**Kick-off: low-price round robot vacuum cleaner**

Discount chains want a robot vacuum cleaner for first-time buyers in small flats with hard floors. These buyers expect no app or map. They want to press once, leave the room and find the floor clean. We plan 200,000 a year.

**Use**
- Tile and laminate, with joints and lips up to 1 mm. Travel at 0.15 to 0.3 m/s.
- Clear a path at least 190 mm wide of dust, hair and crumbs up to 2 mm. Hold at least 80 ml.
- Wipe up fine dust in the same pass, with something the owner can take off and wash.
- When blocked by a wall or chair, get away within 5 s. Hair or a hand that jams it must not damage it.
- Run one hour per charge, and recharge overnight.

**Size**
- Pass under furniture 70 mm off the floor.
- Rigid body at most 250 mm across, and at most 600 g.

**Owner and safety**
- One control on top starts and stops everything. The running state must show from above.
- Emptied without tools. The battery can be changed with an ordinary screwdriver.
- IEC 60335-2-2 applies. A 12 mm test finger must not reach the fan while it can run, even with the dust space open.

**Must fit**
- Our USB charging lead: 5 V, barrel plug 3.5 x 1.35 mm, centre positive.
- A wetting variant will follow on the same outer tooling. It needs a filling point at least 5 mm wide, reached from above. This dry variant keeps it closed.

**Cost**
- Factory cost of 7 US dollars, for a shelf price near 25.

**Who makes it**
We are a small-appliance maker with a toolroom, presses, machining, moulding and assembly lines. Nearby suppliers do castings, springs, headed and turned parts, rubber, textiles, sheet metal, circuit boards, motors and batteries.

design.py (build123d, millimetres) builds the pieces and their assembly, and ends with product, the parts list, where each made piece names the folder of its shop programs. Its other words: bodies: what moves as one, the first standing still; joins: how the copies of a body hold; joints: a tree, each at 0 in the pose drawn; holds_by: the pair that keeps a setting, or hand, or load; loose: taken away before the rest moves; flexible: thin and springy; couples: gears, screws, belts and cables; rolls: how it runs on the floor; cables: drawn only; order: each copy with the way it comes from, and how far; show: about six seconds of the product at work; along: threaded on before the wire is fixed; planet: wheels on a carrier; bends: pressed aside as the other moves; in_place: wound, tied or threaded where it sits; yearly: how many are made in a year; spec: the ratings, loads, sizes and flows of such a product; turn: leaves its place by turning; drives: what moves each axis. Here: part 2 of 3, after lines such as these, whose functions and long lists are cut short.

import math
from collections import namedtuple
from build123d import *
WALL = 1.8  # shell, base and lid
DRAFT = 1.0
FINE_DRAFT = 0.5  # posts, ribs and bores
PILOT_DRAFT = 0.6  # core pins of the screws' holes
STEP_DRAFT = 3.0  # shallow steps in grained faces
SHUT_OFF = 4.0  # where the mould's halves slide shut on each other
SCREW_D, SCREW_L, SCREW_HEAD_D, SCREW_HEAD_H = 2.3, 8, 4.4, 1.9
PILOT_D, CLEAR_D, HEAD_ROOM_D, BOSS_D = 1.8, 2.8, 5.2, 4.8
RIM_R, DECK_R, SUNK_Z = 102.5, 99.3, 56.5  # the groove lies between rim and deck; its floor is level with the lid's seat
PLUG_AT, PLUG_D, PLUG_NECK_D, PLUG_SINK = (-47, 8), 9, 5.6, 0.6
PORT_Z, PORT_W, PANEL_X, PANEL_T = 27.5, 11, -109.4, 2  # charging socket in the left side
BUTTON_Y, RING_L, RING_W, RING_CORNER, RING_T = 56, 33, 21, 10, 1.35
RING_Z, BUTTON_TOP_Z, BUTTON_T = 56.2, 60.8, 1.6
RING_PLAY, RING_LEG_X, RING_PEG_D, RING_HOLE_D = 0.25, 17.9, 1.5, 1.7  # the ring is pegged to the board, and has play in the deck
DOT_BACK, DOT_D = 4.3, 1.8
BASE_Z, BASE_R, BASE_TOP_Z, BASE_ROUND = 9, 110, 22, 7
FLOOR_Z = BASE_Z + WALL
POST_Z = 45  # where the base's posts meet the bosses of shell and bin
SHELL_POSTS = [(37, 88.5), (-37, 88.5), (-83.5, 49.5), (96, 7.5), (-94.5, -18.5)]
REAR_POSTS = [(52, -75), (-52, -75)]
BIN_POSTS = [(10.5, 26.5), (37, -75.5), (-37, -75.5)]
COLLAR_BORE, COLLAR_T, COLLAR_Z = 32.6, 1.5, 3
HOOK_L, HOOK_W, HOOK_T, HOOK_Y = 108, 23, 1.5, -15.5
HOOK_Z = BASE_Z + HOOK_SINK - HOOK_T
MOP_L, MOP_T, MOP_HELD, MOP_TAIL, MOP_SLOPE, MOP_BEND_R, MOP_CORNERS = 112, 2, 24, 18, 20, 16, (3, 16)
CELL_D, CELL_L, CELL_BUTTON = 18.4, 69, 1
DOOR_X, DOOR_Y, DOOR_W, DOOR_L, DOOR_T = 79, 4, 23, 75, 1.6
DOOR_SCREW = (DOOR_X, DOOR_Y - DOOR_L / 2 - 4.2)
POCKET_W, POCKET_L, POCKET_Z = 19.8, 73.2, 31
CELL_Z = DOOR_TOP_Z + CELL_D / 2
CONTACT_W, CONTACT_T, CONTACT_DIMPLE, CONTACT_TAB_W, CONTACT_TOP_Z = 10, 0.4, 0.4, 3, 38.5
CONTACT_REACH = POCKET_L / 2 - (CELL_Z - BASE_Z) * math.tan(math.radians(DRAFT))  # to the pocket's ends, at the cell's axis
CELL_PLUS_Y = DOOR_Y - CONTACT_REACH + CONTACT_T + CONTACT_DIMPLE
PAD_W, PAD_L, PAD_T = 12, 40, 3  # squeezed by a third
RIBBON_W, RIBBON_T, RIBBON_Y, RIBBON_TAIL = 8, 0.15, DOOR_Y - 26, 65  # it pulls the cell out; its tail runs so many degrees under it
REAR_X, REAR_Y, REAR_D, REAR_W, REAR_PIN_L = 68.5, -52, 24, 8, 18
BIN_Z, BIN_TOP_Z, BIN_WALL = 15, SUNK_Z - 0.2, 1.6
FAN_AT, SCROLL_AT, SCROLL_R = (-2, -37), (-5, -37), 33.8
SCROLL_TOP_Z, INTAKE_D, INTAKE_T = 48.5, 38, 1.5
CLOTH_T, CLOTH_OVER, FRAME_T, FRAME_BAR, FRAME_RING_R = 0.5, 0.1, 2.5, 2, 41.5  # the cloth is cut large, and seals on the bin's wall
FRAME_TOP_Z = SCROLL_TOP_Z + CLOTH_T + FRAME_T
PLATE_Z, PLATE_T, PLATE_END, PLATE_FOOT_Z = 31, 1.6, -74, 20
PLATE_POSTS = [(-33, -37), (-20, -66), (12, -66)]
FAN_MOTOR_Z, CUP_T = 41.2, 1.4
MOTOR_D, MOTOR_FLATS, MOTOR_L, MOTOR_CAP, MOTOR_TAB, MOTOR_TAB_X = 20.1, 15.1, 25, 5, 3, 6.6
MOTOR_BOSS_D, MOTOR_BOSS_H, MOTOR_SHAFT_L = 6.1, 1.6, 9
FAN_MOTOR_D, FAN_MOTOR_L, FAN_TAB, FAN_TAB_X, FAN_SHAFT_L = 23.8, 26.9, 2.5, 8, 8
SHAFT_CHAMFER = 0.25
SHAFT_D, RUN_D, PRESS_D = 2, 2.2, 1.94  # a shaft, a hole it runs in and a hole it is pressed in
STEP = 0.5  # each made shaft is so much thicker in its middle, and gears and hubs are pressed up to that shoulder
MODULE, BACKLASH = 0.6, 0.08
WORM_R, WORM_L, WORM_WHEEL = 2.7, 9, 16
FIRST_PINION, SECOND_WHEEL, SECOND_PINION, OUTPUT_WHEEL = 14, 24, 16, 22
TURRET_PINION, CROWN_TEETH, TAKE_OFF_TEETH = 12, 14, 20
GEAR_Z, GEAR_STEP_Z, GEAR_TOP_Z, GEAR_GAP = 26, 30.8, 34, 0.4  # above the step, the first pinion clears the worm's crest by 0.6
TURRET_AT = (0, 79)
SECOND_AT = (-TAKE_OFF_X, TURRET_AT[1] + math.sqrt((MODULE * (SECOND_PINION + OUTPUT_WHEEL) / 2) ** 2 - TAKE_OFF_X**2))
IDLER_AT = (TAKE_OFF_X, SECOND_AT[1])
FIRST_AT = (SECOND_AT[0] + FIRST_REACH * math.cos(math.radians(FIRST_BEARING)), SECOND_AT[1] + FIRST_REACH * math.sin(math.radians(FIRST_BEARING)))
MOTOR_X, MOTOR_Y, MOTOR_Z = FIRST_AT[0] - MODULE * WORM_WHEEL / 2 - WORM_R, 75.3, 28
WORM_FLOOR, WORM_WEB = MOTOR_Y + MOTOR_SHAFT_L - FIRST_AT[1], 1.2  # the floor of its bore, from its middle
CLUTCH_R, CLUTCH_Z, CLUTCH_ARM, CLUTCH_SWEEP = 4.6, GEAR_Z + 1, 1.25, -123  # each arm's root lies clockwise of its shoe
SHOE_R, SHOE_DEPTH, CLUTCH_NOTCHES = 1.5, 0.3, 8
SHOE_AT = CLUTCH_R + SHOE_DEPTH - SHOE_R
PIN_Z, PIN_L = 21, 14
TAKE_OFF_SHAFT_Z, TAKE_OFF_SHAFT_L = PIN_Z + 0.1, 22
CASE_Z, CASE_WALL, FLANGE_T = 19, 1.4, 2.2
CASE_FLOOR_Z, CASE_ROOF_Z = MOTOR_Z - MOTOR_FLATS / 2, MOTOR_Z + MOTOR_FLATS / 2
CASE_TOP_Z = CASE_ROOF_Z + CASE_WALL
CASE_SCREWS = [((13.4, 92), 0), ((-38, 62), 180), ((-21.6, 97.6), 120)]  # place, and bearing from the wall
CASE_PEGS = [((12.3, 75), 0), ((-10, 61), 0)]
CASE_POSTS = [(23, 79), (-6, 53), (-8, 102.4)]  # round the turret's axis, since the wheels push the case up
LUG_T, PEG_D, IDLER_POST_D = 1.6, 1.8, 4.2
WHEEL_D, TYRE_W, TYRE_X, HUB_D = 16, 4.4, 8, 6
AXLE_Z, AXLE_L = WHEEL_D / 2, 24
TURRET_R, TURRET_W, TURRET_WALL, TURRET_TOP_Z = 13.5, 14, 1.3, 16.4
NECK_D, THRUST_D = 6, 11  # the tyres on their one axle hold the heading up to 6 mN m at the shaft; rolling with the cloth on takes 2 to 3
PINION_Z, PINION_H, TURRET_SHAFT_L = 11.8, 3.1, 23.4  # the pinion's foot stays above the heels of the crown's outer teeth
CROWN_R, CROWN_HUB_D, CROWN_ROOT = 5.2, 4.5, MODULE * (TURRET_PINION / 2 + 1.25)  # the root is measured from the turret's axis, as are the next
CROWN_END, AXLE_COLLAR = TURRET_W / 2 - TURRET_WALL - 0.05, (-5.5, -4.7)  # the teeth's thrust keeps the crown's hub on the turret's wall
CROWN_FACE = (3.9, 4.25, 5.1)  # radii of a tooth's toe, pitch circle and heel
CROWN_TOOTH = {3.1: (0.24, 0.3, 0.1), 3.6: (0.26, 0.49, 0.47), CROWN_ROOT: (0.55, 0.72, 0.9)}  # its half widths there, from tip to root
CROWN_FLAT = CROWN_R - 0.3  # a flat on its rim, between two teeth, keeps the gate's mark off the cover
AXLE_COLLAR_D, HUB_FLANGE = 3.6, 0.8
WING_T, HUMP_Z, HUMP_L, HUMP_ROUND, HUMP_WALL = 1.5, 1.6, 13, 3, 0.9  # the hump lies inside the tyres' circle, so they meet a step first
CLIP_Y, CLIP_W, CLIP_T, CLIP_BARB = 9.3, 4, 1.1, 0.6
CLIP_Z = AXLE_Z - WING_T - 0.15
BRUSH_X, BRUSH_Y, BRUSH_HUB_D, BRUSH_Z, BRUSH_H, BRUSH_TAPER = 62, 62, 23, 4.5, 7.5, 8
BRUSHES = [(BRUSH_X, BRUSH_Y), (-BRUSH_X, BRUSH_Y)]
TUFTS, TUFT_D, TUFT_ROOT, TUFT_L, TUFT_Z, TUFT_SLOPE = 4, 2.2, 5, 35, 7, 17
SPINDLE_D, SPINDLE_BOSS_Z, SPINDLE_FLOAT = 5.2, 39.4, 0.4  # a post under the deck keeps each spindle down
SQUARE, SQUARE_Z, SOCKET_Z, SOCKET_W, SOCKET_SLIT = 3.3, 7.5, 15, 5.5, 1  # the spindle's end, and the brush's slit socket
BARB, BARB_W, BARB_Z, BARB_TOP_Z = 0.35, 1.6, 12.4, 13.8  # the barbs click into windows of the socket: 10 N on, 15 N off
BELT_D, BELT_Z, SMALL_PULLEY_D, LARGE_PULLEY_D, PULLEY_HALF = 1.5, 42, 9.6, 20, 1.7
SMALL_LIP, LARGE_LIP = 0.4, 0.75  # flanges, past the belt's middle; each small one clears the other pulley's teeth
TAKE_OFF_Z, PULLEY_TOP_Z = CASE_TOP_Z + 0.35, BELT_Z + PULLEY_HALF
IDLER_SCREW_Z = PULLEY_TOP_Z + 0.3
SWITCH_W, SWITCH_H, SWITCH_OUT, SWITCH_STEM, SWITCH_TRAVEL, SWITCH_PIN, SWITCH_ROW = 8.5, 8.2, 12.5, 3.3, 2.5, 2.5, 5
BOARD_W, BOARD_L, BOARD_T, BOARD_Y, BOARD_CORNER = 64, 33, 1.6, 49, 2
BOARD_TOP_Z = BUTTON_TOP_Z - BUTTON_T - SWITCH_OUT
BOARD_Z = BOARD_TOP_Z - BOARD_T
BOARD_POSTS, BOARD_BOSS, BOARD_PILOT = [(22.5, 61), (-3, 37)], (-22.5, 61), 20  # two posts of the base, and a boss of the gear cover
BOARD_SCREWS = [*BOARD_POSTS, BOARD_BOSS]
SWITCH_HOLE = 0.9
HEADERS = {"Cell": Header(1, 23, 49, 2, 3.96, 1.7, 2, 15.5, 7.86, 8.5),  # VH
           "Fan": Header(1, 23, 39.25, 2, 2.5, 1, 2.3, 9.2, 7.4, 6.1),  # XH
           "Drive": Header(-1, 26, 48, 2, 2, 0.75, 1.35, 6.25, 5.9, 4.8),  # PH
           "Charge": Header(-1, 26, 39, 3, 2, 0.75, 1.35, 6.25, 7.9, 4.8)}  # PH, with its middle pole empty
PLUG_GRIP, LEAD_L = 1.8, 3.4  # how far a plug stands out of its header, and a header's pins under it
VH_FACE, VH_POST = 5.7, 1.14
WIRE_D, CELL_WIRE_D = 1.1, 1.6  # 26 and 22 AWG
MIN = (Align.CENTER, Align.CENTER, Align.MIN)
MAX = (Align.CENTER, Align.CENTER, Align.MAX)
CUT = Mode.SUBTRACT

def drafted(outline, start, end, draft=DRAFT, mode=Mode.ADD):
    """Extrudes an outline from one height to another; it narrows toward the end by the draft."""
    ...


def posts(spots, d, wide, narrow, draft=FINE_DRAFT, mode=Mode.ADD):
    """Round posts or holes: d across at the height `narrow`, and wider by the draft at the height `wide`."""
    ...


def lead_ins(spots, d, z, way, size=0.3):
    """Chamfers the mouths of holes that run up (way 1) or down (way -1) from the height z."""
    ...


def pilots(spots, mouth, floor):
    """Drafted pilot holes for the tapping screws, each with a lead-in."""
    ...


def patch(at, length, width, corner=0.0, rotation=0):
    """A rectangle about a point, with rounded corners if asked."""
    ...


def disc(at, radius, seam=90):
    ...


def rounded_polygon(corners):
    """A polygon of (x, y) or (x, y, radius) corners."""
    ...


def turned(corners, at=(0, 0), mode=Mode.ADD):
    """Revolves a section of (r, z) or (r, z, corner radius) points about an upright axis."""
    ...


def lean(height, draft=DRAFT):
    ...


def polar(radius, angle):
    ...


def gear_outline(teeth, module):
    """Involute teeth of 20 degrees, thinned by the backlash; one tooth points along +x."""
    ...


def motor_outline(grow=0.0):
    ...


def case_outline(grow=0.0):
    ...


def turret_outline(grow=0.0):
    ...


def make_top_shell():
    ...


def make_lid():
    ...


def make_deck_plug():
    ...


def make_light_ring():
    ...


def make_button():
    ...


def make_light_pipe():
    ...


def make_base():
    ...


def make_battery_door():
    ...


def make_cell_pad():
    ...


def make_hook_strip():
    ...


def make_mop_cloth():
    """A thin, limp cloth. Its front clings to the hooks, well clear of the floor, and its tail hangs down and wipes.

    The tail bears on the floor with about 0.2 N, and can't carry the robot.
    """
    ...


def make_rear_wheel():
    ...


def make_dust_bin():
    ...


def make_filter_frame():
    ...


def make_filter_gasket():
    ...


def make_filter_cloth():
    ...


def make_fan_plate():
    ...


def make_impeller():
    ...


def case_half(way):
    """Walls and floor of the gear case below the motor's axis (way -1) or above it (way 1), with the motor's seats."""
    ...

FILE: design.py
def terminal_window(way):
    with BuildPart(mode=Mode.PRIVATE) as window:
        drafted(patch((MOTOR_X, MOTOR_Y - MOTOR_L - 1), 16.6, 3), MOTOR_Z, MOTOR_Z + way * 3.4, STEP_DRAFT)
    return window.part


def lug_outline(at, bearing, d):
    """A round lug beside the case, with its web to the wall."""
    with BuildSketch(mode=Mode.PRIVATE) as outline:
        with Locations(Location(at, bearing)):
            Circle(d / 2)
            Rectangle(d / 2 + 0.9, d * 0.6, align=(Align.MAX, Align.CENTER))
    return outline.sketch


def make_gear_case():
    with BuildPart() as case:
        add(case_half(-1))
        with BuildSketch(Plane.XY.offset(CASE_Z)):  # flange over the collar, with its ears
            with Locations(TURRET_AT):
                Circle(COLLAR_BORE / 2 + 2)
            add(patch((CASE_POSTS[0][0] - 4, CASE_POSTS[0][1]), 15, 7, 99))
            add(patch((CASE_POSTS[1][0] - 2, CASE_POSTS[1][1]), 11, 7, 3))
            add(patch((CASE_POSTS[2][0], CASE_POSTS[2][1] - 3), 8, 13, 3))
            add(case_outline(-CASE_WALL / 2), mode=CUT)
        extrude(amount=FLANGE_T)
        # spigot in the collar, thrust ring and the turret's journal
        posts([TURRET_AT], COLLAR_BORE - 0.25, CASE_Z, CASE_Z - 1.6, 0)
        posts([TURRET_AT], COLLAR_BORE - 2.6, CASE_Z - 1.6, CASE_Z, 0, CUT)
        posts([TURRET_AT], THRUST_D, CASE_Z, TURRET_TOP_Z, 0)
        posts([TURRET_AT], NECK_D + 3, CASE_FLOOR_Z, GEAR_Z - 0.2, DRAFT)
        posts([FIRST_AT, SECOND_AT], BOSS_D, CASE_FLOOR_Z, GEAR_Z - 0.1, DRAFT)
        for at, bearing in CASE_SCREWS:
            drafted(lug_outline(at, bearing, BOSS_D + 0.3), CASE_Z, MOTOR_Z)
        for at, bearing in CASE_PEGS:
            drafted(lug_outline(at, bearing, 3.3), CASE_Z, MOTOR_Z)
            posts([at], PEG_D, MOTOR_Z, MOTOR_Z + LUG_T - 0.3, 0)
            posts([at], PEG_D - 0.6, MOTOR_Z + LUG_T - 0.3, MOTOR_Z + LUG_T, 44)
        posts([TURRET_AT], NECK_D + 0.2, TURRET_TOP_Z, GEAR_Z, FINE_DRAFT, CUT)
        lead_ins([TURRET_AT], NECK_D + 0.4, TURRET_TOP_Z, 1)
        posts([FIRST_AT], PRESS_D, GEAR_Z, PIN_Z, 0, CUT)
        posts([SECOND_AT], RUN_D, GEAR_Z, PIN_Z, 0, CUT)
        lead_ins([FIRST_AT, SECOND_AT], RUN_D, GEAR_Z - 0.1, -1)
        pilots([at for at, _ in CASE_SCREWS], MOTOR_Z, CASE_FLOOR_Z)
        posts(CASE_POSTS, CLEAR_D, CASE_Z, CASE_Z + FLANGE_T, 0, CUT)
    return case.part


def make_gear_cover():
    with BuildPart() as cover:
        add(case_half(1))
        for at, bearing in CASE_SCREWS:
            drafted(lug_outline(at, bearing, BOSS_D + 0.4), MOTOR_Z, MOTOR_Z + LUG_T, 0)
        for at, bearing in CASE_PEGS:
            drafted(lug_outline(at, bearing, 4), MOTOR_Z, MOTOR_Z + LUG_T, 0)
        posts([FIRST_AT, SECOND_AT], BOSS_D, CASE_ROOF_Z, GEAR_TOP_Z + 0.3, 0)
        posts([TURRET_AT], BOSS_D, CASE_ROOF_Z, GEAR_STEP_Z + GEAR_GAP)
        posts([IDLER_AT], IDLER_POST_D, CASE_TOP_Z, IDLER_SCREW_Z)
        posts([BOARD_BOSS], BOSS_D, CASE_TOP_Z, BOARD_Z)
        posts([FIRST_AT], SHAFT_D + 0.1, GEAR_TOP_Z, CASE_ROOF_Z, 0, CUT)
        posts([SECOND_AT], RUN_D + STEP, GEAR_TOP_Z, CASE_TOP_Z, 0, CUT)
        posts([TURRET_AT], RUN_D, GEAR_STEP_Z, CASE_ROOF_Z + 0.1, 0, CUT)
        lead_ins([FIRST_AT], RUN_D, GEAR_TOP_Z + 0.3, 1)
        lead_ins([SECOND_AT], RUN_D + STEP, GEAR_TOP_Z + 0.3, 1)
        lead_ins([TURRET_AT], RUN_D, GEAR_STEP_Z + GEAR_GAP, 1)
        pilots([IDLER_AT], IDLER_SCREW_Z, CASE_ROOF_Z)
        pilots([BOARD_BOSS], BOARD_Z, CASE_TOP_Z)
        posts([at for at, _ in CASE_SCREWS], CLEAR_D, MOTOR_Z, MOTOR_Z + LUG_T, 0, CUT)
        posts([at for at, _ in CASE_PEGS], PEG_D + 0.12, MOTOR_Z, MOTOR_Z + LUG_T, 0, CUT)
    return cover.part


def bore(d, low, high):
    """A gear's bore, with a lead-in at each end."""
    posts([(0, 0)], d, low, high, 0, CUT)
    lead_ins([(0, 0)], d, low, 1)
    lead_ins([(0, 0)], d, high, -1)


def seated_bore(seat, end, d=PRESS_D):
    """A press seat that stops on a shaft's shoulder: the lead-in at that face is small, and the shaft's point does the rest."""
    posts([(0, 0)], d, seat, end, 0, CUT)
    lead_ins([(0, 0)], d, seat, 1 if end > seat else -1, 0.08)


def blind_bore(mouth, floor):
    """A press seat on a motor's shaft, whose end stops on the floor."""
    posts([(0, 0)], PRESS_D, mouth, floor, 0, CUT)
    lead_ins([(0, 0)], PRESS_D, mouth, 1)


def make_worm():
    """Single start, right hand; the middle of a groove lies on +x at half length."""
    lead, tip, root = math.pi * MODULE, WORM_R + MODULE, WORM_R - 1.25 * MODULE

    def half(r):
        return lead / 4 + BACKLASH + (r - WORM_R) * math.tan(math.radians(20))

    section = Plane.XZ * rounded_polygon([(root, -half(root), 0), (tip + 0.2, -half(tip + 0.2), 0), (tip + 0.2, half(tip + 0.2), 0), (root, half(root), 0)])
    groove = Solid.sweep(section.face(), Wire([Edge.make_helix(lead, lead, WORM_R)]), is_frenet=True)
    with BuildPart() as worm:
        Cylinder(tip, WORM_L, rotation=(0, 0, 90))
        for turn in range(-3, 3):
            add(groove.moved(Location((0, 0, turn * lead))), mode=CUT)
        blind_bore(-WORM_L / 2, WORM_FLOOR)
        posts([(0, 0)], PRESS_D - 0.2, WORM_L / 2, WORM_FLOOR + WORM_WEB, 0, CUT)  # cored behind the floor
    return worm.part


def make_worm_wheel():
    with BuildPart() as gear:
        drafted(gear_outline(WORM_WHEEL, MODULE), GEAR_Z, GEAR_STEP_Z, 0)
        drafted(gear_outline(FIRST_PINION, MODULE), GEAR_STEP_Z, GEAR_TOP_Z, 0)
        bore(RUN_D, GEAR_Z, GEAR_TOP_Z)
    return gear.part


def make_cluster_gear():
    with BuildPart() as gear:
        drafted(gear_outline(SECOND_PINION, MODULE), GEAR_Z, GEAR_STEP_Z + GEAR_GAP, 0)
        drafted(gear_outline(SECOND_WHEEL, MODULE), GEAR_STEP_Z + GEAR_GAP, GEAR_TOP_Z, 0)
        turned([(2.5, GEAR_TOP_Z), (2.7, GEAR_TOP_Z - 1.4), (4.9, GEAR_TOP_Z - 1.4), (5.1, GEAR_TOP_Z)], mode=CUT)
        seated_bore(GEAR_TOP_Z, GEAR_Z)
    return gear.part


def make_output_gear():
    with BuildPart() as gear:
        drafted(gear_outline(OUTPUT_WHEEL, MODULE), GEAR_Z, GEAR_STEP_Z, 0)
        with BuildSketch(Plane.XY.offset(CLUTCH_Z)):  # the clutch's notched drum
            Circle(CLUTCH_R)
            with PolarLocations(SHOE_AT, CLUTCH_NOTCHES):
                Circle(SHOE_R + 0.02)
        extrude(amount=GEAR_STEP_Z - CLUTCH_Z, mode=CUT)
        posts([(0, 0)], RUN_D + STEP, GEAR_Z, CLUTCH_Z, 0, CUT)
    return gear.part


def make_slip_clutch():
    """Overload clutch: the shoes of two curved arms rest, unstrained, in the drum's notches.

    The drum turns counter-clockwise and draws each shoe away from its arm's root, so it can't wedge. The shoes jump at 18 to 23 mN m
    and 33 MPa; spinning the wheels takes 12, and the stalled motor gives 35 on a nearly flat cell.
    """
    spine = CLUTCH_R - 0.45 - CLUTCH_ARM / 2
    with BuildPart() as clutch:
        with BuildSketch(Plane.XY.offset(CLUTCH_Z)):
            with PolarLocations(SHOE_AT, 2):
                Circle(SHOE_R)
            Circle(spine, mode=CUT)
            Circle(2.1)
            Rectangle(2 * spine + 0.4, 1.6, rotation=CLUTCH_SWEEP)
            for turn in (0, 180):
                with BuildLine(mode=Mode.PRIVATE) as arm:
                    CenterArc((0, 0), spine, turn + 19, CLUTCH_SWEEP - 23)
                SlotArc(arm.edge(), CLUTCH_ARM)
        extrude(amount=GEAR_STEP_Z - CLUTCH_Z)
        seated_bore(CLUTCH_Z, GEAR_STEP_Z)
    return clutch.part


def pulley_rim(d, lip):
    """Adds a pulley at the belts' height, with its groove for round cord."""
    posts([(0, 0)], d + 2 * lip, BELT_Z - PULLEY_HALF, PULLEY_TOP_Z, 0)
    r = d / 2
    turned([(r - BELT_D / 2, BELT_Z - 0.55, 0.6), (r + 1, BELT_Z - 1.1), (r + 1, BELT_Z + 1.1), (r - BELT_D / 2, BELT_Z + 0.55, 0.6)], mode=CUT)


def make_take_off_pulley():
    with BuildPart() as pulley:
        drafted(gear_outline(TAKE_OFF_TEETH, MODULE), TAKE_OFF_Z, BELT_Z - PULLEY_HALF, 0)
        pulley_rim(SMALL_PULLEY_D, SMALL_LIP)
        turned([(2.3, TAKE_OFF_Z), (4, TAKE_OFF_Z), (3.8, TAKE_OFF_Z + 2.2), (2.5, TAKE_OFF_Z + 2.2)], mode=CUT)
        seated_bore(TAKE_OFF_Z, PULLEY_TOP_Z)
    return pulley.part


def make_idler_pulley():
    with BuildPart() as pulley:
        drafted(gear_outline(TAKE_OFF_TEETH, MODULE), TAKE_OFF_Z, BELT_Z - PULLEY_HALF, 0)
        pulley_rim(SMALL_PULLEY_D, SMALL_LIP)
        posts([(0, 0)], IDLER_POST_D + 0.22, TAKE_OFF_Z, PULLEY_TOP_Z, FINE_DRAFT, CUT)
        lead_ins([(0, 0)], IDLER_POST_D + 0.35, TAKE_OFF_Z, 1)
    return pulley.part


def shaft_section(length, low, high, collar=None):
    """The (r, z) outline of a shaft that is thicker from low to high; collar: from, to."""
    r, thick, c = SHAFT_D / 2, (SHAFT_D + STEP) / 2, SHAFT_CHAMFER
    ring = [(thick, collar[0]), (AXLE_COLLAR_D / 2, collar[0]), (AXLE_COLLAR_D / 2, collar[1]), (thick, collar[1])] if collar else []
    return [(0, 0), (r - c, 0), (r, c), (r, low), (thick, low), *ring, (thick, high), (r, high), (r, length - c), (r - c, length), (0, length)]


HUB_SEAT = AXLE_L / 2 - TYRE_X + HUB_FLANGE
TURRET_SHAFT = shaft_section(TURRET_SHAFT_L, PINION_H, CLUTCH_Z - PINION_Z)
TAKE_OFF_SHAFT = shaft_section(TAKE_OFF_SHAFT_L, GEAR_TOP_Z - TAKE_OFF_SHAFT_Z, TAKE_OFF_Z - TAKE_OFF_SHAFT_Z)
AXLE = shaft_section(AXLE_L, HUB_SEAT, AXLE_L - HUB_SEAT, [AXLE_L / 2 + x for x in AXLE_COLLAR])


def make_turret_shaft():  # knurled under pinion and clutch; its shoulders set the turret's end float
    with BuildPart() as shaft:
        turned(TURRET_SHAFT)
    return shaft.part


def make_take_off_shaft():  # knurled under cluster gear and pulley
    with BuildPart() as shaft:
        turned(TAKE_OFF_SHAFT)
    return shaft.part


def make_axle():  # knurled under crown and hubs; the crown passes over a hub's seat, and stops on the collar
    with BuildPart() as axle:
        turned(AXLE)
    return axle.part


# ======== Turret

def clip_windows():
    """The openings in the turret's roof through which the clips' barbs are moulded."""
    top, catch = TURRET_TOP_Z + 1, CLIP_Z
    with BuildPart(mode=Mode.PRIVATE) as windows:
        for z, inner, spread in ((catch, 0, 0), (top, lean(top - catch, STEP_DRAFT), lean(top - catch, SHUT_OFF))):
            with BuildSketch(Plane.XY.offset(z)):
                with Locations((0, CLIP_Y - inner)):
                    Rectangle(CLIP_W + 0.4 + 2 * spread, CLIP_BARB + 0.4 + inner + spread, align=(Align.CENTER, Align.MIN))
        loft(ruled=True)
        mirror(about=Plane.XZ)
    return windows.part


def make_turret():
    roof, catch = TURRET_TOP_Z - TURRET_WALL, CLIP_Z
    with BuildPart() as turret:
        drafted(turret_outline(), AXLE_Z, TURRET_TOP_Z, FINE_DRAFT)
        drafted(turret_outline(-TURRET_WALL), AXLE_Z, roof, FINE_DRAFT, CUT)
        posts([(0, 0)], NECK_D, TURRET_TOP_Z, GEAR_Z - 0.4)
        chamfer(turret.edges().group_by(Axis.Z)[-1], 0.3)
        section = rounded_polygon([(CLIP_Y - CLIP_T - 0.6, roof, 0), (CLIP_Y - CLIP_T, catch - 1.8, 0), (CLIP_Y - 0.3, catch - 1.8, 0), (CLIP_Y + CLIP_BARB, catch - 0.4, 0),
                                   (CLIP_Y + CLIP_BARB, catch, 0), (CLIP_Y, catch, 0), (CLIP_Y, roof, 0)])
        clip = extrude((Plane.YZ * section).faces(), CLIP_W, both=True, mode=Mode.PRIVATE) & drafted(patch((0, CLIP_Y), CLIP_W + 0.1, 6), roof, catch - 2, FINE_DRAFT, Mode.PRIVATE)
        add([clip, Rot(0, 0, 180) * clip])
        add(clip_windows(), mode=CUT)
        bore(RUN_D + STEP, roof, GEAR_Z - 0.4)
        with Locations(Location((0, 0, AXLE_Z), (0, 90, 0))):
            Cylinder((RUN_D + STEP) / 2, 2 * TURRET_W, mode=CUT)
    return turret.part


def make_turret_cover():
    with BuildPart() as cover:
        drafted(turret_outline(), AXLE_Z - WING_T, AXLE_Z, 0)
        drafted(patch((0, 0), TURRET_W, HUMP_L), AXLE_Z - WING_T, HUMP_Z, DRAFT)
        fillet(cover.edges().group_by(Axis.Z)[0].filter_by(Axis.X), HUMP_ROUND)
        with BuildPart(mode=CUT) as room:
            drafted(patch((0, 0), TURRET_W - 2 * TURRET_WALL, HUMP_L - 2 * HUMP_WALL), AXLE_Z, HUMP_Z + HUMP_WALL, DRAFT)
            fillet(room.edges().group_by(Axis.Z)[0].filter_by(Axis.X), HUMP_ROUND - HUMP_WALL)
        for side in (-1, 1):
            drafted(patch((0, side * (CLIP_Y - 0.9)), CLIP_W + 0.3, 2), AXLE_Z, AXLE_Z - WING_T, 0, CUT)
        with Locations(Location((0, 0, AXLE_Z), (0, 90, 0))):
            Cylinder((RUN_D + STEP) / 2, 2 * TURRET_W, mode=CUT)
    return cover.part


def make_turret_pinion():
    with BuildPart() as pinion:
        drafted(gear_outline(TURRET_PINION, MODULE), 0, PINION_H, 0)
        seated_bore(PINION_H, 0)
    return pinion.part


def make_crown_gear():
    """About z, from the turret's axis; the teeth point down, and one lies on -x.

    With all play taken up the contact ratio is 1.3. When the clutch jumps, a tooth bears 6.4 N and 30 MPa.
    """
    with BuildPart(mode=Mode.PRIVATE) as tooth:
        for z, widths in CROWN_TOOTH.items():
            flank = [(-r, half) for r, half in zip(CROWN_FACE, widths)]
            with BuildSketch(Plane.XY.offset(z)):
                Polygon(*flank, *[(x, -y) for x, y in flank[::-1]], align=None)
        loft(ruled=True)
    with BuildPart() as crown:
        posts([(0, 0)], 2 * CROWN_R, CROWN_ROOT, CROWN_END - 0.2, 0)
        posts([(0, 0)], CROWN_HUB_D, CROWN_ROOT, AXLE_COLLAR[1])
        posts([(0, 0)], CROWN_HUB_D, CROWN_ROOT, CROWN_END, 0)
        add([Rot(0, 0, 360 * k / CROWN_TEETH) * tooth.part for k in range(CROWN_TEETH)])
        bore(PRESS_D + STEP, AXLE_COLLAR[1], CROWN_END)
        drafted(patch((0, CROWN_FLAT + 1), CROWN_R, 2), 0, CROWN_END, 0, CUT)
    return crown.part


def make_wheel_hub():
    with BuildPart() as hub:
        turned([(0, -HUB_FLANGE), (4, -HUB_FLANGE), (4, 0), (HUB_D / 2 + 0.04, 0), (HUB_D / 2, TYRE_W - 0.3), (HUB_D / 2 - 0.4, TYRE_W + 0.1), (0, TYRE_W + 0.1)])
        seated_bore(-HUB_FLANGE, TYRE_W + 0.1)
    return hub.part


def make_tyre():
    with BuildPart() as tyre:
        turned([(HUB_D / 2 - 0.25, 0), (WHEEL_D / 2, 0, 1.9), (WHEEL_D / 2, TYRE_W, 1.9), (HUB_D / 2 - 0.25, TYRE_W)])
    return tyre.part


# ======== Side brushes

def square_barbs():
    """Two barbs on the spindle's square; they lead in at 30 degrees and let go at 40."""
    face, crest = SQUARE / 2 - 0.05, SQUARE / 2 + 0.03 + BARB
    lead, back = (crest - face) / math.tan(math.radians(30)), (crest - face) / math.tan(math.radians(40))
    side = [(face, BARB_Z), (crest, BARB_Z + lead), (crest, BARB_TOP_Z + 0.05 - back), (face, BARB_TOP_Z + 0.05)]
    section = Plane.XZ * rounded_polygon(side + [(-x, z) for x, z in side[::-1]])
    return extrude(section.faces(), BARB_W / 2, both=True, mode=Mode.PRIVATE)


def make_brush_pulley():
    shoulder, web = SPINDLE_BOSS_Z + 0.05, BELT_Z - PULLEY_HALF + 1.2
    with BuildPart() as pulley:
        pulley_rim(LARGE_PULLEY_D, LARGE_LIP)
        with BuildSketch(Plane.XY.offset(web)):  # four pockets leave the spokes
            Circle(LARGE_PULLEY_D / 2 - 2.2)
            Circle(SPINDLE_D / 2 + 0.2, mode=CUT)
            Rectangle(LARGE_PULLEY_D, 1.2, mode=CUT)
            Rectangle(1.2, LARGE_PULLEY_D, mode=CUT)
        extrude(amount=2 * PULLEY_HALF, mode=CUT)
        posts([(0, 0)], SPINDLE_D + 2, BELT_Z - PULLEY_HALF, shoulder, 0)
        posts([(0, 0)], SPINDLE_D - 2 * lean(shoulder - SOCKET_Z, FINE_DRAFT), shoulder, SOCKET_Z + 0.1)
        drafted(patch((0, 0), SQUARE, SQUARE), SOCKET_Z + 0.1, SQUARE_Z, FINE_DRAFT)
        chamfer(pulley.edges().group_by(Axis.Z)[0], 0.5)
        add(square_barbs())
        posts([(0, 0)], 2.3, PULLEY_TOP_Z, SOCKET_Z + 1.3, PILOT_DRAFT, CUT)
    return pulley.part


def tuft_places():
    """At the mouth of each tuft's hole, which slopes down toward the floor; local +z points outward, and +x down."""
    mouth = BRUSH_HUB_D / 2 - lean(BRUSH_Z + BRUSH_H - TUFT_Z, BRUSH_TAPER)
    return [Rot(0, 0, 360 * k / TUFTS) * Pos(mouth, 0, TUFT_Z) * Rot(0, 90 + TUFT_SLOPE, 0) for k in range(TUFTS)]


def socket_windows():
    with BuildPart(mode=Mode.PRIVATE) as windows:
        drafted(patch((0, 0), 2 * SOCKET_W, BARB_W + 0.4), BARB_Z, BARB_TOP_Z, 0)
    return windows.part


def brush_hub_blank():
    """The hub as moulded: a cup with a block for each tuft, and a square socket that is slit into two springs."""
    top, floor, r = BRUSH_Z + BRUSH_H, BRUSH_Z + 1.5, BRUSH_HUB_D / 2
    with BuildPart(mode=Mode.PRIVATE) as hub:
        turned([(0, BRUSH_Z), (r - lean(BRUSH_H, BRUSH_TAPER), BRUSH_Z, 0.8), (r, top), (r - 1.4, top), (r - 1.4 - lean(top - floor, BRUSH_TAPER), floor), (0, floor)])
        for k in range(TUFTS):
            drafted(patch(polar(r - 4.2, 360 * k / TUFTS), 5.9, TUFT_D + 1.9, 0, 360 * k / TUFTS), floor - 0.2, TUFT_Z + 3.6)
        drafted(patch((0, 0), SOCKET_W + 0.16, SOCKET_W + 0.16, 1), floor - 0.2, SOCKET_Z, FINE_DRAFT)
        drafted(patch((0, 0), SQUARE + 0.1, SQUARE + 0.1), SOCKET_Z, floor, FINE_DRAFT, CUT)
        drafted(patch((0, 0), SQUARE + 0.7, SQUARE + 0.7), SOCKET_Z, SOCKET_Z - 0.6, 30, CUT)
        drafted(patch((0, 0), SOCKET_SLIT + 0.16, SOCKET_W + 1), SOCKET_Z, floor, FINE_DRAFT, CUT)
        add(socket_windows(), mode=CUT)
    return hub.part


def make_brush_hub():
    with BuildPart() as hub:
        add(brush_hub_blank())
        with Locations(*tuft_places()):  # drilled on the tufting machine
            with Locations((0, 0, -TUFT_ROOT)):
                Cylinder(TUFT_D / 2, TUFT_ROOT + 2, align=MIN, mode=CUT)
                Cone(0, TUFT_D / 2, lean(TUFT_D / 2, 31), align=MAX, mode=CUT)
    return hub.part


# ======== Bought parts

def make_tuft():
    """A bundle of straight bristles, anchored in its sloping hole. Free, they would end 3 mm under the floor, which bends them up."""
    lift = (TUFT_L * math.sin(math.radians(TUFT_SLOPE)) - TUFT_Z + 0.72) / math.cos(math.radians(TUFT_SLOPE))
    with BuildPart() as tuft:
        with Locations((0, 0, 0.6)):
            Cylinder(TUFT_D / 2 + 0.05, TUFT_ROOT + 0.5, align=MAX)
        for x, y in [polar(0.3, 120 * k + 30) for k in range(3)] + [polar(0.82, 40 * k + 10) for k in range(9)]:
            start, end = Vector(x, y, 0.3), Vector(0.6 * x - lift, 4.2 * y, TUFT_L)
            add(Solid.sweep(Face(Wire.make_circle(0.23, Plane(start))), Edge.make_tangent_arc(start, (0, 0, 1), end)))
    return tuft.part


def make_cell_ribbon():
    """About the cell's axis, which is y. It is stuck to the pocket's left wall and runs over the cell; a pull on its tail lifts the cell out."""
    r = POCKET_W / 2 - lean(CELL_Z - BASE_Z) - RIBBON_T / 2
    with BuildLine(Plane.XZ) as way:
        loop = CenterArc((0, 0), r, -RIBBON_TAIL, RIBBON_TAIL + 180 - DRAFT)
        Line(loop @ 1, loop @ 1 + (loop % 1) * 8.5)
    with BuildPart() as ribbon:
        with BuildSketch(Plane(loop @ 0, x_dir=(0, 1, 0), z_dir=loop % 0)):
            Rectangle(RIBBON_W, RIBBON_T)
        sweep(path=way.wire())
    return ribbon.part


def make_screw():
    with BuildPart() as screw:
        turned([(0, -SCREW_L), (0.25, -SCREW_L), (SCREW_D / 2, 1.84 - SCREW_L), (SCREW_D / 2, 0), (SCREW_HEAD_D / 2, 0), (SCREW_HEAD_D / 2, 1.1), (1.45, SCREW_HEAD_H), (0, SCREW_HEAD_H)])
        with Locations((0, 0, SCREW_HEAD_H)):
            Box(2.3, 0.5, 2, mode=CUT)
            Box(0.5, 2.3, 2, mode=CUT)
    return screw.part


def make_washer():
    with BuildPart() as washer:
        Cylinder(3, 0.5, align=MIN)
        Hole(1.35)
    return washer.part


def dowel(length):
    with BuildPart(mode=Mode.PRIVATE) as pin:
        Cylinder(SHAFT_D / 2, length, align=MIN)
        chamfer(pin.edges().filter_by(GeomType.CIRCLE), 0.2)
    return pin.part


def make_gear_pin():
    return dowel(PIN_L)


def make_wheel_pin():
    return dowel(REAR_PIN_L)


def can_motor(can, cap, length, tab, tab_x):
    """From the outlines of its can and of its plastic end cap; its front lies on z = 0."""
    with BuildPart(mode=Mode.PRIVATE) as motor:
        drafted(can, 0, MOTOR_CAP - length, 0)
        fillet(motor.faces().sort_by(Axis.Z)[-1].edges(), 0.9)
        drafted(cap, MOTOR_CAP - length, -length, 0)
        Cylinder(MOTOR_BOSS_D / 2, MOTOR_BOSS_H, align=MIN)
        Cylinder(SHAFT_D / 2 + 0.02, 2 * MOTOR_BOSS_H + 2, mode=CUT)
        with Locations((0, 0, -length)):
            Cylinder(MOTOR_BOSS_D / 2, tab / 2, align=MAX)
            with Locations((-tab_x, 0), (tab_x, 0)):
                Box(0.4, 2, tab, align=MAX)  # terminals
    return motor.part


def motor_shaft(length):
    with BuildPart(mode=Mode.PRIVATE) as shaft:
        with Locations((0, 0, length)):
            Cylinder(SHAFT_D / 2, length + MOTOR_BOSS_H + 0.9, align=MAX)
        chamfer(shaft.edges().group_by(Axis.Z)[-1], 0.2)
    return shaft.part


def make_drive_motor():
    return can_motor(motor_outline(), motor_outline(-0.5), MOTOR_L, MOTOR_TAB, MOTOR_TAB_X)


def make_drive_motor_shaft():
    return motor_shaft(MOTOR_SHAFT_L)


def make_fan_motor():
    return can_motor(disc((0, 0), FAN_MOTOR_D / 2), disc((0, 0), FAN_MOTOR_D / 2 - 0.5), FAN_MOTOR_L, FAN_TAB, FAN_TAB_X)


def make_fan_motor_shaft():
    return motor_shaft(FAN_SHAFT_L)


def make_belt():
    """From a small pulley at the origin to a large one on +x. Soft rubber, stretched 5%: each strand pulls 0.3 N, and the brush slips at 5 mN m."""
    span, small, large = math.dist(IDLER_AT, BRUSHES[0]), SMALL_PULLEY_D / 2, LARGE_PULLEY_D / 2
    slope = math.asin((small - large) / span)
    near, far = (small * math.sin(slope), small * math.cos(slope)), (span + large * math.sin(slope), large * math.cos(slope))
    with BuildPart() as belt:
        with BuildLine() as middle:
            Line(near, far)
            ThreePointArc(far, (span + large, 0), (far[0], -far[1]))
            Line((far[0], -far[1]), (near[0], -near[1]))
            ThreePointArc((near[0], -near[1]), (-small, 0), near)
        with BuildSketch(Plane(origin=(*near, 0), z_dir=(math.cos(slope), -math.sin(slope), 0))):
            Circle(BELT_D / 2)
        sweep(path=middle.wire())
    return belt.part


def make_cell():
    """From its plus pole at z = 0."""
    r = CELL_D / 2
    with BuildPart() as cell:
        turned([(0, 0), (3.3, 0, 0.3), (3.3, CELL_BUTTON), (r, CELL_BUTTON, 0.8), (r, CELL_L, 0.8), (0, CELL_L)])
    return cell.part


def contact_plate():
    """Its back lies on z = 0, the cell's axis is z, and +y points up to the tab, whose lance springs over the pocket's roof."""
    roof, top = POCKET_Z - CELL_Z, CONTACT_TOP_Z - CELL_Z
    with BuildPart(mode=Mode.PRIVATE) as plate:
        drafted(patch((0, (roof - 5.1) / 2), CONTACT_W, roof + 4.9, 1), 0, CONTACT_T, 0)
        drafted(patch((0, top / 2), CONTACT_TAB_W, top, 1), 0, CONTACT_T, 0)
        with BuildSketch(Plane.YZ):
            with Locations((roof + WALL + 0.1, 0)):
                Polygon((0, 0.95), (2.4, 0), (2.4, CONTACT_T), (0, 0.95 + CONTACT_T), align=None)
        extrude(amount=0.7, both=True)
        with Locations((0, top - 1.5)):
            Cylinder(0.6, 2, mode=CUT)  # solder eye
    return plate.part


def make_plus_contact():
    with BuildPart() as contact:
        add(contact_plate())
        posts([(0, 0)], 3, CONTACT_T, CONTACT_T + CONTACT_DIMPLE, 45)
    return contact.part


def make_minus_contact():
    tip = DOOR_Y + CONTACT_REACH - CELL_PLUS_Y - CELL_L + 0.3
    with BuildPart() as contact:
        add(contact_plate())
        turned([(3.6, CONTACT_T), (4.3, CONTACT_T), (2, tip), (1.3, tip)])
    return contact.part


def make_switch_body():
    with BuildPart() as body:
        Box(SWITCH_W, SWITCH_W, SWITCH_H, align=MIN)
        chamfer(body.faces().sort_by(Axis.Z)[-1].edges(), 0.3)
        with Locations((0, 0, SWITCH_H)):
            Box(SWITCH_STEM + 0.2, SWITCH_STEM + 0.2, 3, mode=CUT)
        with Locations((0, 0, SWITCH_H - 0.7)):
            Box(SWITCH_STEM + 1.2, SWITCH_STEM + 1.2, SWITCH_TRAVEL + 1.1, align=MAX, mode=CUT)
        with GridLocations(SWITCH_PIN, SWITCH_ROW, 3, 2):
            Box(0.6, 0.3, 3.5, align=MAX)
    return body.part


def make_switch_stem():
    with BuildPart() as stem:
        with Locations((0, 0, SWITCH_H - 1.75)):
            Box(SWITCH_STEM + 1, SWITCH_STEM + 1, 1, align=MIN)
            Box(SWITCH_STEM, SWITCH_STEM, SWITCH_OUT - SWITCH_H + 1.75, align=MIN)
        chamfer(stem.faces().sort_by(Axis.Z)[-1].edges(), 0.3)
    return stem.part

def make_header(name):
    """A shrouded header, JST PH or XH."""
    h = HEADERS[name]
    with BuildPart() as header:
        drafted(patch(((h.depth - h.back) / 2, 0), h.depth + h.back, h.width), 0, h.height, 0)
        drafted(patch((h.depth, 0), 10, h.width - 1.2), 0.6, h.height - 0.8, 0, CUT)
        drafted(patch((h.depth, 0), 8, 1.2), h.height - 1, h.height, 0, CUT)  # keyway
        with GridLocations(0, h.pitch, 1, h.poles):
            Box(0.66 * h.hole, 0.66 * h.hole, LEAD_L, align=MAX)
    return header.part


def make_plug(name):
    """Its plug, as it sits in the header."""
    h = HEADERS[name]
    with BuildPart() as plug:
        drafted(patch((h.depth - 2.5, 0), 5, h.width - 1.18), 0.59, h.height - 0.79, 0)
        drafted(patch((h.depth - 1.8, 0), 3.6, 1), h.height - 0.85, h.height - 0.15, 0)  # key
        drafted(patch((h.depth + PLUG_GRIP / 2, 0), PLUG_GRIP, h.width - 0.1), 0.3, h.height - 0.1, 0)
    return plug.part


def make_cell_header():
    """JST S2P-VH: two open posts, and a wall over them that keys the plug."""
    h = HEADERS["Cell"]
    with BuildPart() as header:
        drafted(patch(((VH_FACE - h.back) / 2, 0), VH_FACE + h.back, h.width), 0, h.height, 0)
        drafted(patch((VH_FACE + 3.1, 0), 6.2, 5.76), h.height - 1.1, h.height, 0)
        with GridLocations(0, h.pitch, 1, h.poles):
            Box(VH_POST, VH_POST, LEAD_L, align=MAX)
            with Locations((VH_FACE, 0, h.height / 2)):
                Box(7.7, VH_POST, VH_POST, align=(Align.MIN, Align.CENTER, Align.CENTER))
    return header.part


def make_cell_plug():
    """JST VHR-2N, as it sits on its header."""
    h = HEADERS["Cell"]
    length = h.depth + PLUG_GRIP - VH_FACE
    with BuildPart() as plug:
        drafted(patch((VH_FACE + length / 2, 0), length, h.width), 0.3, h.height - 1.15, 0)
        with GridLocations(0, h.pitch, 1, h.poles):
            with Locations((VH_FACE, 0, h.height / 2)):
                Box(16, VH_POST - 0.02, VH_POST - 0.02, mode=CUT)
    return plug.part


def make_socket_body():
    with BuildPart() as body:
        Cylinder(4, 12, align=MAX)
        Box(8, 7.3, 24, mode=Mode.INTERSECT)
        Cylinder(5.1, 1.5, align=MIN)
        chamfer(body.edges().group_by(Axis.Z)[-1], 0.5)
        with Locations((0, 0, 1.5)):
            Cylinder(1.95, 9, align=MAX, mode=CUT)
    return body.part


def make_socket_contacts():
    with BuildPart() as metal:
        with Locations((0, 0, -7.5)):
            Cylinder(0.65, 8, align=MIN)
        fillet(metal.edges().group_by(Axis.Z)[-1], 0.4)
        with Locations(*[(0, y, -12) for y in (-2.6, 0, 2.6)]):
            Box(1.6, 0.3, 5, align=MAX)
    return metal.part


def make_socket_nut():
    with BuildPart() as nut:
        with BuildSketch(Plane.XY.offset(-PANEL_T)):
            RegularPolygon(5, 6, major_radius=False, rotation=30)
            Circle(4.02, mode=CUT)
        extrude(amount=-2)
    return nut.part


# ======== Board

def header_place(name):
    h = HEADERS[name]
    return Location((h.side * h.x, h.y, BOARD_TOP_Z), (0, 0, 0 if h.side > 0 else 180))


def make_board():
    with BuildPart() as board:
        drafted(patch((0, 0), BOARD_W, BOARD_L, BOARD_CORNER), 0, BOARD_T, 0)
        with Locations((0, -BOARD_Y)):
            with Locations(*BOARD_SCREWS):
                Cylinder(CLEAR_D / 2, BOARD_T, align=MIN, mode=CUT)
            with Locations((0, BUTTON_Y)):
                with GridLocations(SWITCH_PIN, SWITCH_ROW, 3, 2):
                    Cylinder(SWITCH_HOLE / 2, BOARD_T, align=MIN, mode=CUT)
                with GridLocations(2 * RING_LEG_X, 0, 2, 1):
                    Cylinder(RING_HOLE_D / 2, BOARD_T, align=MIN, mode=CUT)
            for h in HEADERS.values():
                with Locations((h.side * h.x, h.y)):
                    with GridLocations(0, h.pitch, 1, h.poles):
                        Cylinder(h.hole / 2, BOARD_T, align=MIN, mode=CUT)
    return board.part


# ======== Assembly

def bearing(start, end):
    return math.degrees(math.atan2(end[1] - start[1], end[0] - start[0]))


def meshed(at, teeth, driver_at, driver_teeth, driver_angle):
    """The angle at which a gear's gap faces its driver's tooth."""
    toward = bearing(driver_at, at)
    return toward + 180 + 180 / teeth - (driver_angle - toward) * driver_teeth / teeth


def upright(at, z=0, angle=0):
    return Location((*at, z), (0, 0, angle))


def inverted(at, z):
    return Location((*at, z), (180, 0, 0))


def contact_place(end):
    """On the drafted rear (-1) or front (1) wall of the cell's pocket."""
    return upright((DOOR_X, DOOR_Y + end * CONTACT_REACH), CELL_Z, 0 if end > 0 else 180) * Rot(90 + DRAFT, 0, 0)


SECOND_ANGLE = meshed(SECOND_AT, SECOND_WHEEL, FIRST_AT, FIRST_PINION, 0)
OUTPUT_ANGLE = meshed(TURRET_AT, OUTPUT_WHEEL, SECOND_AT, SECOND_PINION, SECOND_ANGLE)
IDLER_ANGLE = meshed(IDLER_AT, TAKE_OFF_TEETH, SECOND_AT, TAKE_OFF_TEETH, 0)
ALONG_X, ALONG_Y = (0, 90, 0), (-90, 0, 0)

if __name__ == "__main__":
    screw, belt, tuft = make_screw(), make_belt(), make_tuft()
    brush_pulley, brush_hub, wheel_hub, tyre = make_brush_pulley(), make_brush_hub(), make_wheel_hub(), make_tyre()
    rear_wheel, wheel_pin = make_rear_wheel(), make_wheel_pin()
    drive_motor, fan_motor = Location((MOTOR_X, MOTOR_Y, MOTOR_Z), ALONG_Y), upright(FAN_AT, FAN_MOTOR_Z)
    socket = Location((PANEL_X, 0, PORT_Z), (0, -90, 0))
    brushes = [upright(spot) for spot in BRUSHES]
    wheels = [Location((side * TYRE_X, TURRET_AT[1], AXLE_Z), (0, side * 90, 0)) for side in (1, -1)]
    assembly = Compound(children=[
        Location() * make_base(),  # Base-1
        Location() * make_top_shell(),  # Top shell-1
        Location() * make_lid(),  # Lid-1
        upright(PLUG_AT, SUNK_Z) * make_deck_plug(),  # Deck plug-1
        upright((0, BUTTON_Y)) * make_light_ring(),  # Light ring-1
        upright((0, BUTTON_Y)) * make_button(),  # Button-1
        upright((0, BUTTON_Y - DOT_BACK), BUTTON_TOP_Z - BUTTON_T) * make_light_pipe(),  # Light pipe-1
        upright((0, BOARD_Y), BOARD_Z) * make_board(),  # Board-1
        upright((0, BUTTON_Y), BOARD_TOP_Z) * make_switch_body(),  # Switch-1
        upright((0, BUTTON_Y), BOARD_TOP_Z) * make_switch_stem(),  # Switch stem-1
        header_place("Cell") * make_cell_header(),  # Cell header-1
        header_place("Cell") * make_cell_plug(),  # Cell plug-1
        header_place("Fan") * make_header("Fan"),  # Fan header-1
        header_place("Fan") * make_plug("Fan"),  # Fan plug-1
        header_place("Drive") * make_header("Drive"),  # Drive header-1
        header_place("Drive") * make_plug("Drive"),  # Drive plug-1
        header_place("Charge") * make_header("Charge"),  # Charge header-1
        header_place("Charge") * make_plug("Charge"),  # Charge plug-1
        socket * make_socket_body(),  # Charging socket-1
        socket * make_socket_contacts(),  # Socket contacts-1
        socket * make_socket_nut(),  # Socket nut-1
        Location((DOOR_X, CELL_PLUS_Y, CELL_Z), ALONG_Y) * make_cell(),  # Battery cell-1
        contact_place(-1) * make_plus_contact(),  # Plus contact-1
        contact_place(1) * make_minus_contact(),  # Minus contact-1
        upright((DOOR_X, DOOR_Y), POCKET_Z - PAD_T) * make_cell_pad(),  # Cell pad-1
        upright((DOOR_X, RIBBON_Y), CELL_Z) * make_cell_ribbon(),  # Cell ribbon-1
        Location() * make_battery_door(),  # Battery door-1
        Location() * make_dust_bin(),  # Dust bin-1
        upright((0, 0), SCROLL_TOP_Z) * make_filter_cloth(),  # Filter cloth-1
        upright((0, 0), SCROLL_TOP_Z + CLOTH_T) * make_filter_frame(),  # Filter frame-1
        upright((0, 0), FRAME_TOP_Z) * make_filter_gasket(),  # Filter gasket-1
        Location() * make_fan_plate(),  # Fan plate-1
        fan_motor * make_fan_motor(),  # Fan motor-1
        fan_motor * make_fan_motor_shaft(),  # Fan motor shaft-1
        upright(FAN_AT) * make_impeller(),  # Impeller-1
        Location() * make_gear_case(),  # Gear case-1
        Location() * make_gear_cover(),  # Gear cover-1
        drive_motor * make_drive_motor(),  # Drive motor-1
        drive_motor * make_drive_motor_shaft(),  # Drive motor shaft-1
        Location((MOTOR_X, FIRST_AT[1], MOTOR_Z), ALONG_Y) * make_worm(),  # Worm-1
        upright(FIRST_AT, PIN_Z) * make_gear_pin(),  # Gear pin-1
        upright(FIRST_AT) * make_worm_wheel(),  # Worm wheel-1
        upright(SECOND_AT, 0, SECOND_ANGLE) * make_cluster_gear(),  # Cluster gear-1
        upright(SECOND_AT, TAKE_OFF_SHAFT_Z) * make_take_off_shaft(),  # Take-off shaft-1
        upright(SECOND_AT) * make_take_off_pulley(),  # Take-off pulley-1
        upright(IDLER_AT, 0, IDLER_ANGLE) * make_idler_pulley(),  # Idler pulley-1
        upright(IDLER_AT, IDLER_SCREW_Z) * make_washer(),  # Idler washer-1
        upright(TURRET_AT, 0, OUTPUT_ANGLE) * make_output_gear(),  # Output gear-1
        upright(TURRET_AT, 0, OUTPUT_ANGLE) * make_slip_clutch(),  # Slip clutch-1
        upright(TURRET_AT, PINION_Z) * make_turret_shaft(),  # Turret shaft-1
        upright(TURRET_AT, PINION_Z, 180 / TURRET_PINION) * make_turret_pinion(),  # Turret pinion-1
        upright(TURRET_AT) * make_turret(),  # Turret-1
        upright(TURRET_AT) * make_turret_cover(),  # Turret cover-1
        Location((-AXLE_L / 2, TURRET_AT[1], AXLE_Z), ALONG_X) * make_axle(),  # Axle-1
        Location((*TURRET_AT, AXLE_Z), ALONG_X) * make_crown_gear(),  # Crown gear-1
        *[place * wheel_hub for place in wheels],  # Wheel hub
        *[place * tyre for place in wheels],  # Tyre
        *[Location((side * REAR_X, REAR_Y, REAR_D / 2), ALONG_X) * rear_wheel for side in (1, -1)],  # Rear wheel
        *[Location((side * REAR_X - REAR_PIN_L / 2, REAR_Y, REAR_D / 2), ALONG_X) * wheel_pin for side in (1, -1)],  # Wheel pin
        *[place * brush_pulley for place in brushes],  # Brush pulley
        *[place * brush_hub for place in brushes],  # Brush hub
        *[place * hole * tuft for place in brushes for hole in tuft_places()],  # Brush tuft
        *[upright(small, BELT_Z, bearing(small, large)) * belt for small, large in zip((IDLER_AT, SECOND_AT), BRUSHES)],  # Belt
        upright((0, HOOK_Y), HOOK_Z) * make_hook_strip(),  # Hook strip-1
        upright((0, HOOK_Y + MOP_HELD / 2)) * make_mop_cloth(),  # Mop cloth-1
        *[inverted(spot, POST_Z - WALL) * screw for spot in SHELL_POSTS + REAR_POSTS],  # Shell screw
        *[inverted(spot, POST_Z - WALL) * screw for spot in BIN_POSTS],  # Bin screw
        *[upright(spot, BOARD_TOP_Z) * screw for spot in BOARD_SCREWS],  # Board screw
        *[upright(spot, PLATE_FOOT_Z + PLATE_T) * screw for spot in PLATE_POSTS],  # Fan screw
        *[upright(spot, CASE_Z + FLANGE_T) * screw for spot in CASE_POSTS],  # Gearbox screw
        *[upright(spot, MOTOR_Z + LUG_T) * screw for spot, _ in CASE_SCREWS],  # Cover screw
        upright(IDLER_AT, IDLER_SCREW_Z + 0.5) * screw,  # Idler screw-1
        inverted(DOOR_SCREW, BASE_Z + 2) * screw,  # Door screw-1
    ])


# ======== The product

def copies(name, count, first=1):
    return [f"{name}-{k}" for k in range(first, first + count)]


def made(name, material, finish, **more):
    return {name: {"folder": name.lower().replace(" ", "_").replace("-", "_"), "material": material, "finish": finish, **more}}


def connector(name, family, header, plug, amps, grams):
    nylon = {"material": "pa66", "finish": "white plastic", "grams": grams}
    return {f"{name} header": {"bought": f"JST {family} header {header}, {HEADERS[name].poles} poles, {amps} A", **nylon},
            f"{name} plug": {"bought": f"JST {family} plug {plug}, keyed, {amps} A, crimped on its lead", **nylon}}


def hinge(name, on, at, axis):
    return {"name": name, "type": "hinge", "on": on, "moves": name, "at": list(at), "axis": axis}


def put(names, way=None, travel=0):
    step = {"put": [names] if isinstance(names, str) else names}
    return {**step, "from": way, "travel": travel} if way else step


def wire(colour, *points, d=WIRE_D):
    return {"d": d, "finish": f"{colour} plastic", "through": [["frame", *map(list, point)] for point in points]}


def plug_end(name, pole):
    """Where a core enters its plug: pole 1 is plus, -1 is minus."""
    h = HEADERS[name]
    return (h.side * (h.x + h.depth + PLUG_GRIP), h.y - h.side * pole * h.pitch * (h.poles - 1) / 2, BOARD_TOP_Z + h.height / 2), (-h.side, 0, 0)


def tab_end(end):
    """The solder eye of the cell's rear (-1) or front (1) contact."""
    return DOOR_X, DOOR_Y + end * (CONTACT_REACH - 0.7), CONTACT_TOP_Z - 1.5


def in_fork(fork, side, d=WIRE_D):
    x, y, z = fork
    return x + side * (d / 2 - 0.02), y, z + 0.6 * d


UP, DOWN, RIGHT, LEFT, AHEAD, BACK = [0, 0, 1], [0, 0, -1], [1, 0, 0], [-1, 0, 0], [0, 1, 0], [0, -1, 0]
ACETAL, WHITE, BLACK = "acetal (POM)", "#f1f1ef plastic", "#1a1a1b plastic"
MOTOR, FAN_MOTOR = "small brushed DC motor 130, 3.7 V, 13000 rpm", "small brushed DC motor 260, 3.7 V, 11400 rpm"
SWITCH = "PCB latching push switch 8.5 x 8.5, self-locking"
SOCKET = "DC barrel socket, panel 3.5 x 1.35, M8, 12 V 1 A"
RATINGS = {"Drive motor": (10500, 0.0007, 0.0037), "Fan motor": (9400, 0.00135, 0.0076)}  # rpm and N m at best efficiency, N m at stall
POLES = ((1, "red"), (-1, "black"))
WIRE_Z = (FLOOR_Z + BIN_Z) / 2
TERMINAL_Y = MOTOR_Y - MOTOR_L - MOTOR_TAB


def drive(joint, motor):
    rpm, rated, stall = RATINGS[motor]
    return {"joint": joint, "by": [f"{motor}-1", f"{motor} shaft-1"], "rated": rated, "peak": stall, "speed": 6 * rpm}


def axle_steps():
    return [put("Axle-1"), put("Crown gear-1", RIGHT, 20), put("Wheel hub-1", RIGHT, 8), put("Wheel hub-2", LEFT, 8), put("Tyre-1", RIGHT, 8), put("Tyre-2", LEFT, 8)]


def brush_steps(k):
    ways = [list(Plane(place).z_dir) for place in tuft_places()]
    return [put(f"Brush hub-{k}"), *[put(tuft, way, TUFT_ROOT + 4) for tuft, way in zip(copies("Brush tuft", TUFTS, TUFTS * (k - 1) + 1), ways)]]


product = {
    "name": "Round robot cleaner",
    "yearly": 200000,
    "pieces": {
        **made("Base", "ABS", BLACK), **made("Top shell", "ABS", WHITE), **made("Lid", "ABS", WHITE), **made("Dust bin", "ABS", WHITE),
        # the light ring is smoked, not opaque, and glows when the robot runs
        **made("Deck plug", "silicone", "#9aa7b8 rubber"), **made("Light ring", "PC", "#10131c plastic"), **made("Button", "ABS", "#221a19 plastic"), **made("Light pipe", "TPE", "white plastic"),
        **made("Board", "FR4", "green"), **made("Battery door", "ABS", BLACK), **made("Cell pad", "foam", "dark grey"),
        **made("Filter frame", "ABS", "#b9bcc8 plastic"), **made("Filter cloth", "fabric", "white"), **made("Filter gasket", "foam", "dark grey"),
        **made("Fan plate", "ABS", BLACK), **made("Impeller", ACETAL, BLACK), **made("Gear case", ACETAL, BLACK), **made("Gear cover", ACETAL, BLACK),
        **made("Worm", ACETAL, WHITE), **made("Worm wheel", "PA6", WHITE), **made("Cluster gear", ACETAL, WHITE), **made("Output gear", "PA6", WHITE), **made("Slip clutch", ACETAL, WHITE, flexible=True),
        **made("Take-off pulley", ACETAL, WHITE), **made("Idler pulley", "PA6", WHITE), **made("Turret pinion", "PA6", WHITE), **made("Crown gear", ACETAL, WHITE),
        **made("Take-off shaft", "cold-heading steel C10C", "nickel"), **made("Turret shaft", "cold-heading steel C10C", "nickel"), **made("Axle", "cold-heading steel C10C", "nickel"),
        **made("Turret", "PA6", BLACK), **made("Turret cover", ACETAL, BLACK), **made("Wheel hub", ACETAL, "#b3202a plastic"), **made("Tyre", "TPE", "#2b2b2c rubber"),
        **made("Rear wheel", "PP", BLACK), **made("Brush pulley", ACETAL, BLACK), **made("Brush hub", "PP", BLACK),
        **made("Hook strip", "fabric", "black"), **made("Mop cloth", "felt", "#d9dadc"),  # nylon hook tape and a microfibre cloth
        "Brush tuft": {"bought": "tuft of 0.2 mm nylon bristles, 40 long, with anchor", "material": "PA6", "finish": BLACK, "grams": 0.12, "flexible": True},
        "Belt": {"bought": "round drive belt 1.5 mm, endless, 163 long, 60 Shore A", "material": "rubber NBR", "finish": "#c9c9c6 rubber", "grams": 0.34, "flexible": True},
        "Drive motor": {"bought": MOTOR, "material": "steel", "finish": "zinc steel", "grams": 16.6},
        "Drive motor shaft": {"bought": MOTOR, "material": "steel", "finish": "steel", "grams": 0.27},
        "Fan motor": {"bought": FAN_MOTOR, "material": "steel", "finish": "zinc steel", "grams": 28},
        "Fan motor shaft": {"bought": FAN_MOTOR, "material": "steel", "finish": "steel", "grams": 0.27},
        "Battery cell": {"bought": "18650 lithium-ion battery 3.7 V 1.5 Ah with protection board and thermistor cut-off, button top", "material": "steel", "finish": "#1670d6 plastic", "grams": 41},
        "Cell ribbon": {"bought": "polyester ribbon 8 mm wide, 50 long, one end self-adhesive", "material": "fabric", "finish": "white", "grams": 0.05, "flexible": True},
        "Plus contact": {"bought": "battery contact plate, positive, with solder tab", "material": "steel", "finish": "nickel", "grams": 0.6, "flexible": True},
        "Minus contact": {"bought": "battery contact plate, negative, with conical spring and solder tab", "material": "steel", "finish": "nickel", "grams": 0.75, "flexible": True},
        "Switch": {"bought": SWITCH, "material": "pa66", "finish": "grey plastic", "grams": 0.97},
        "Switch stem": {"bought": SWITCH, "material": "pom", "finish": "white plastic", "grams": 0.13},
        **connector("Cell", "VH", "S2P-VH", "VHR-2N", 10, 0.8), **connector("Fan", "XH", "S2B-XH-A", "XHP-2", 3, 0.3),
        **connector("Drive", "PH", "S2B-PH-K", "PHR-2", 2, 0.15), **connector("Charge", "PH", "S3B-PH-K", "PHR-3", 2, 0.2),
        "Charging socket": {"bought": SOCKET, "material": "pa6, glass-filled", "finish": "black plastic", "grams": 0.79, "threads": [{"male": True, "d": 8, "pitch": 0.75, "from": [0, 0, -12], "to": [0, 0, 0]}]},
        "Socket contacts": {"bought": SOCKET, "material": "brass, nickel-plated", "finish": "nickel", "grams": 0.18},
        "Socket nut": {"bought": SOCKET, "material": "brass, nickel-plated", "finish": "nickel", "grams": 0.62, "threads": [{"male": False, "d": 8, "pitch": 0.75, "from": [0, 0, -3.9], "to": [0, 0, -2.1]}]},
        "Gear pin": {"bought": f"ISO2338 2x{PIN_L}"}, "Wheel pin": {"bought": f"ISO2338 2x{REAR_PIN_L}"}, "Idler washer": {"bought": "ISO7089 M2.5"},
        **{f"{use} screw": {"bought": f"TAPPING {SCREW_D}x{SCREW_L}"} for use in ("Shell", "Bin", "Board", "Fan", "Gearbox", "Cover", "Idler", "Door")},
    },
    "bodies": {
        "frame": ["Base-1"],
        "button": ["Button-1", "Light pipe-1", "Switch stem-1"],
        "fan": ["Impeller-1", "Fan motor shaft-1"],
        "worm": ["Worm-1", "Drive motor shaft-1"],
        "worm wheel": ["Worm wheel-1"],
        "take-off": ["Cluster gear-1", "Take-off shaft-1", "Take-off pulley-1"],
        "idler": ["Idler pulley-1"],
        "output gear": ["Output gear-1"],
        "turret shaft": ["Slip clutch-1", "Turret shaft-1", "Turret pinion-1"],
        "turret swivel": ["Turret-1", "Turret cover-1"],
        "drive wheels": ["Axle-1", "Crown gear-1", *copies("Wheel hub", 2), *copies("Tyre", 2)],
        "right brush": ["Brush pulley-1", "Brush hub-1", *copies("Brush tuft", TUFTS)],
        "left brush": ["Brush pulley-2", "Brush hub-2", *copies("Brush tuft", TUFTS, TUFTS + 1)],
        "right rear wheel": ["Rear wheel-1"],
        "left rear wheel": ["Rear wheel-2"],
        "mop": ["Mop cloth-1"],
    },
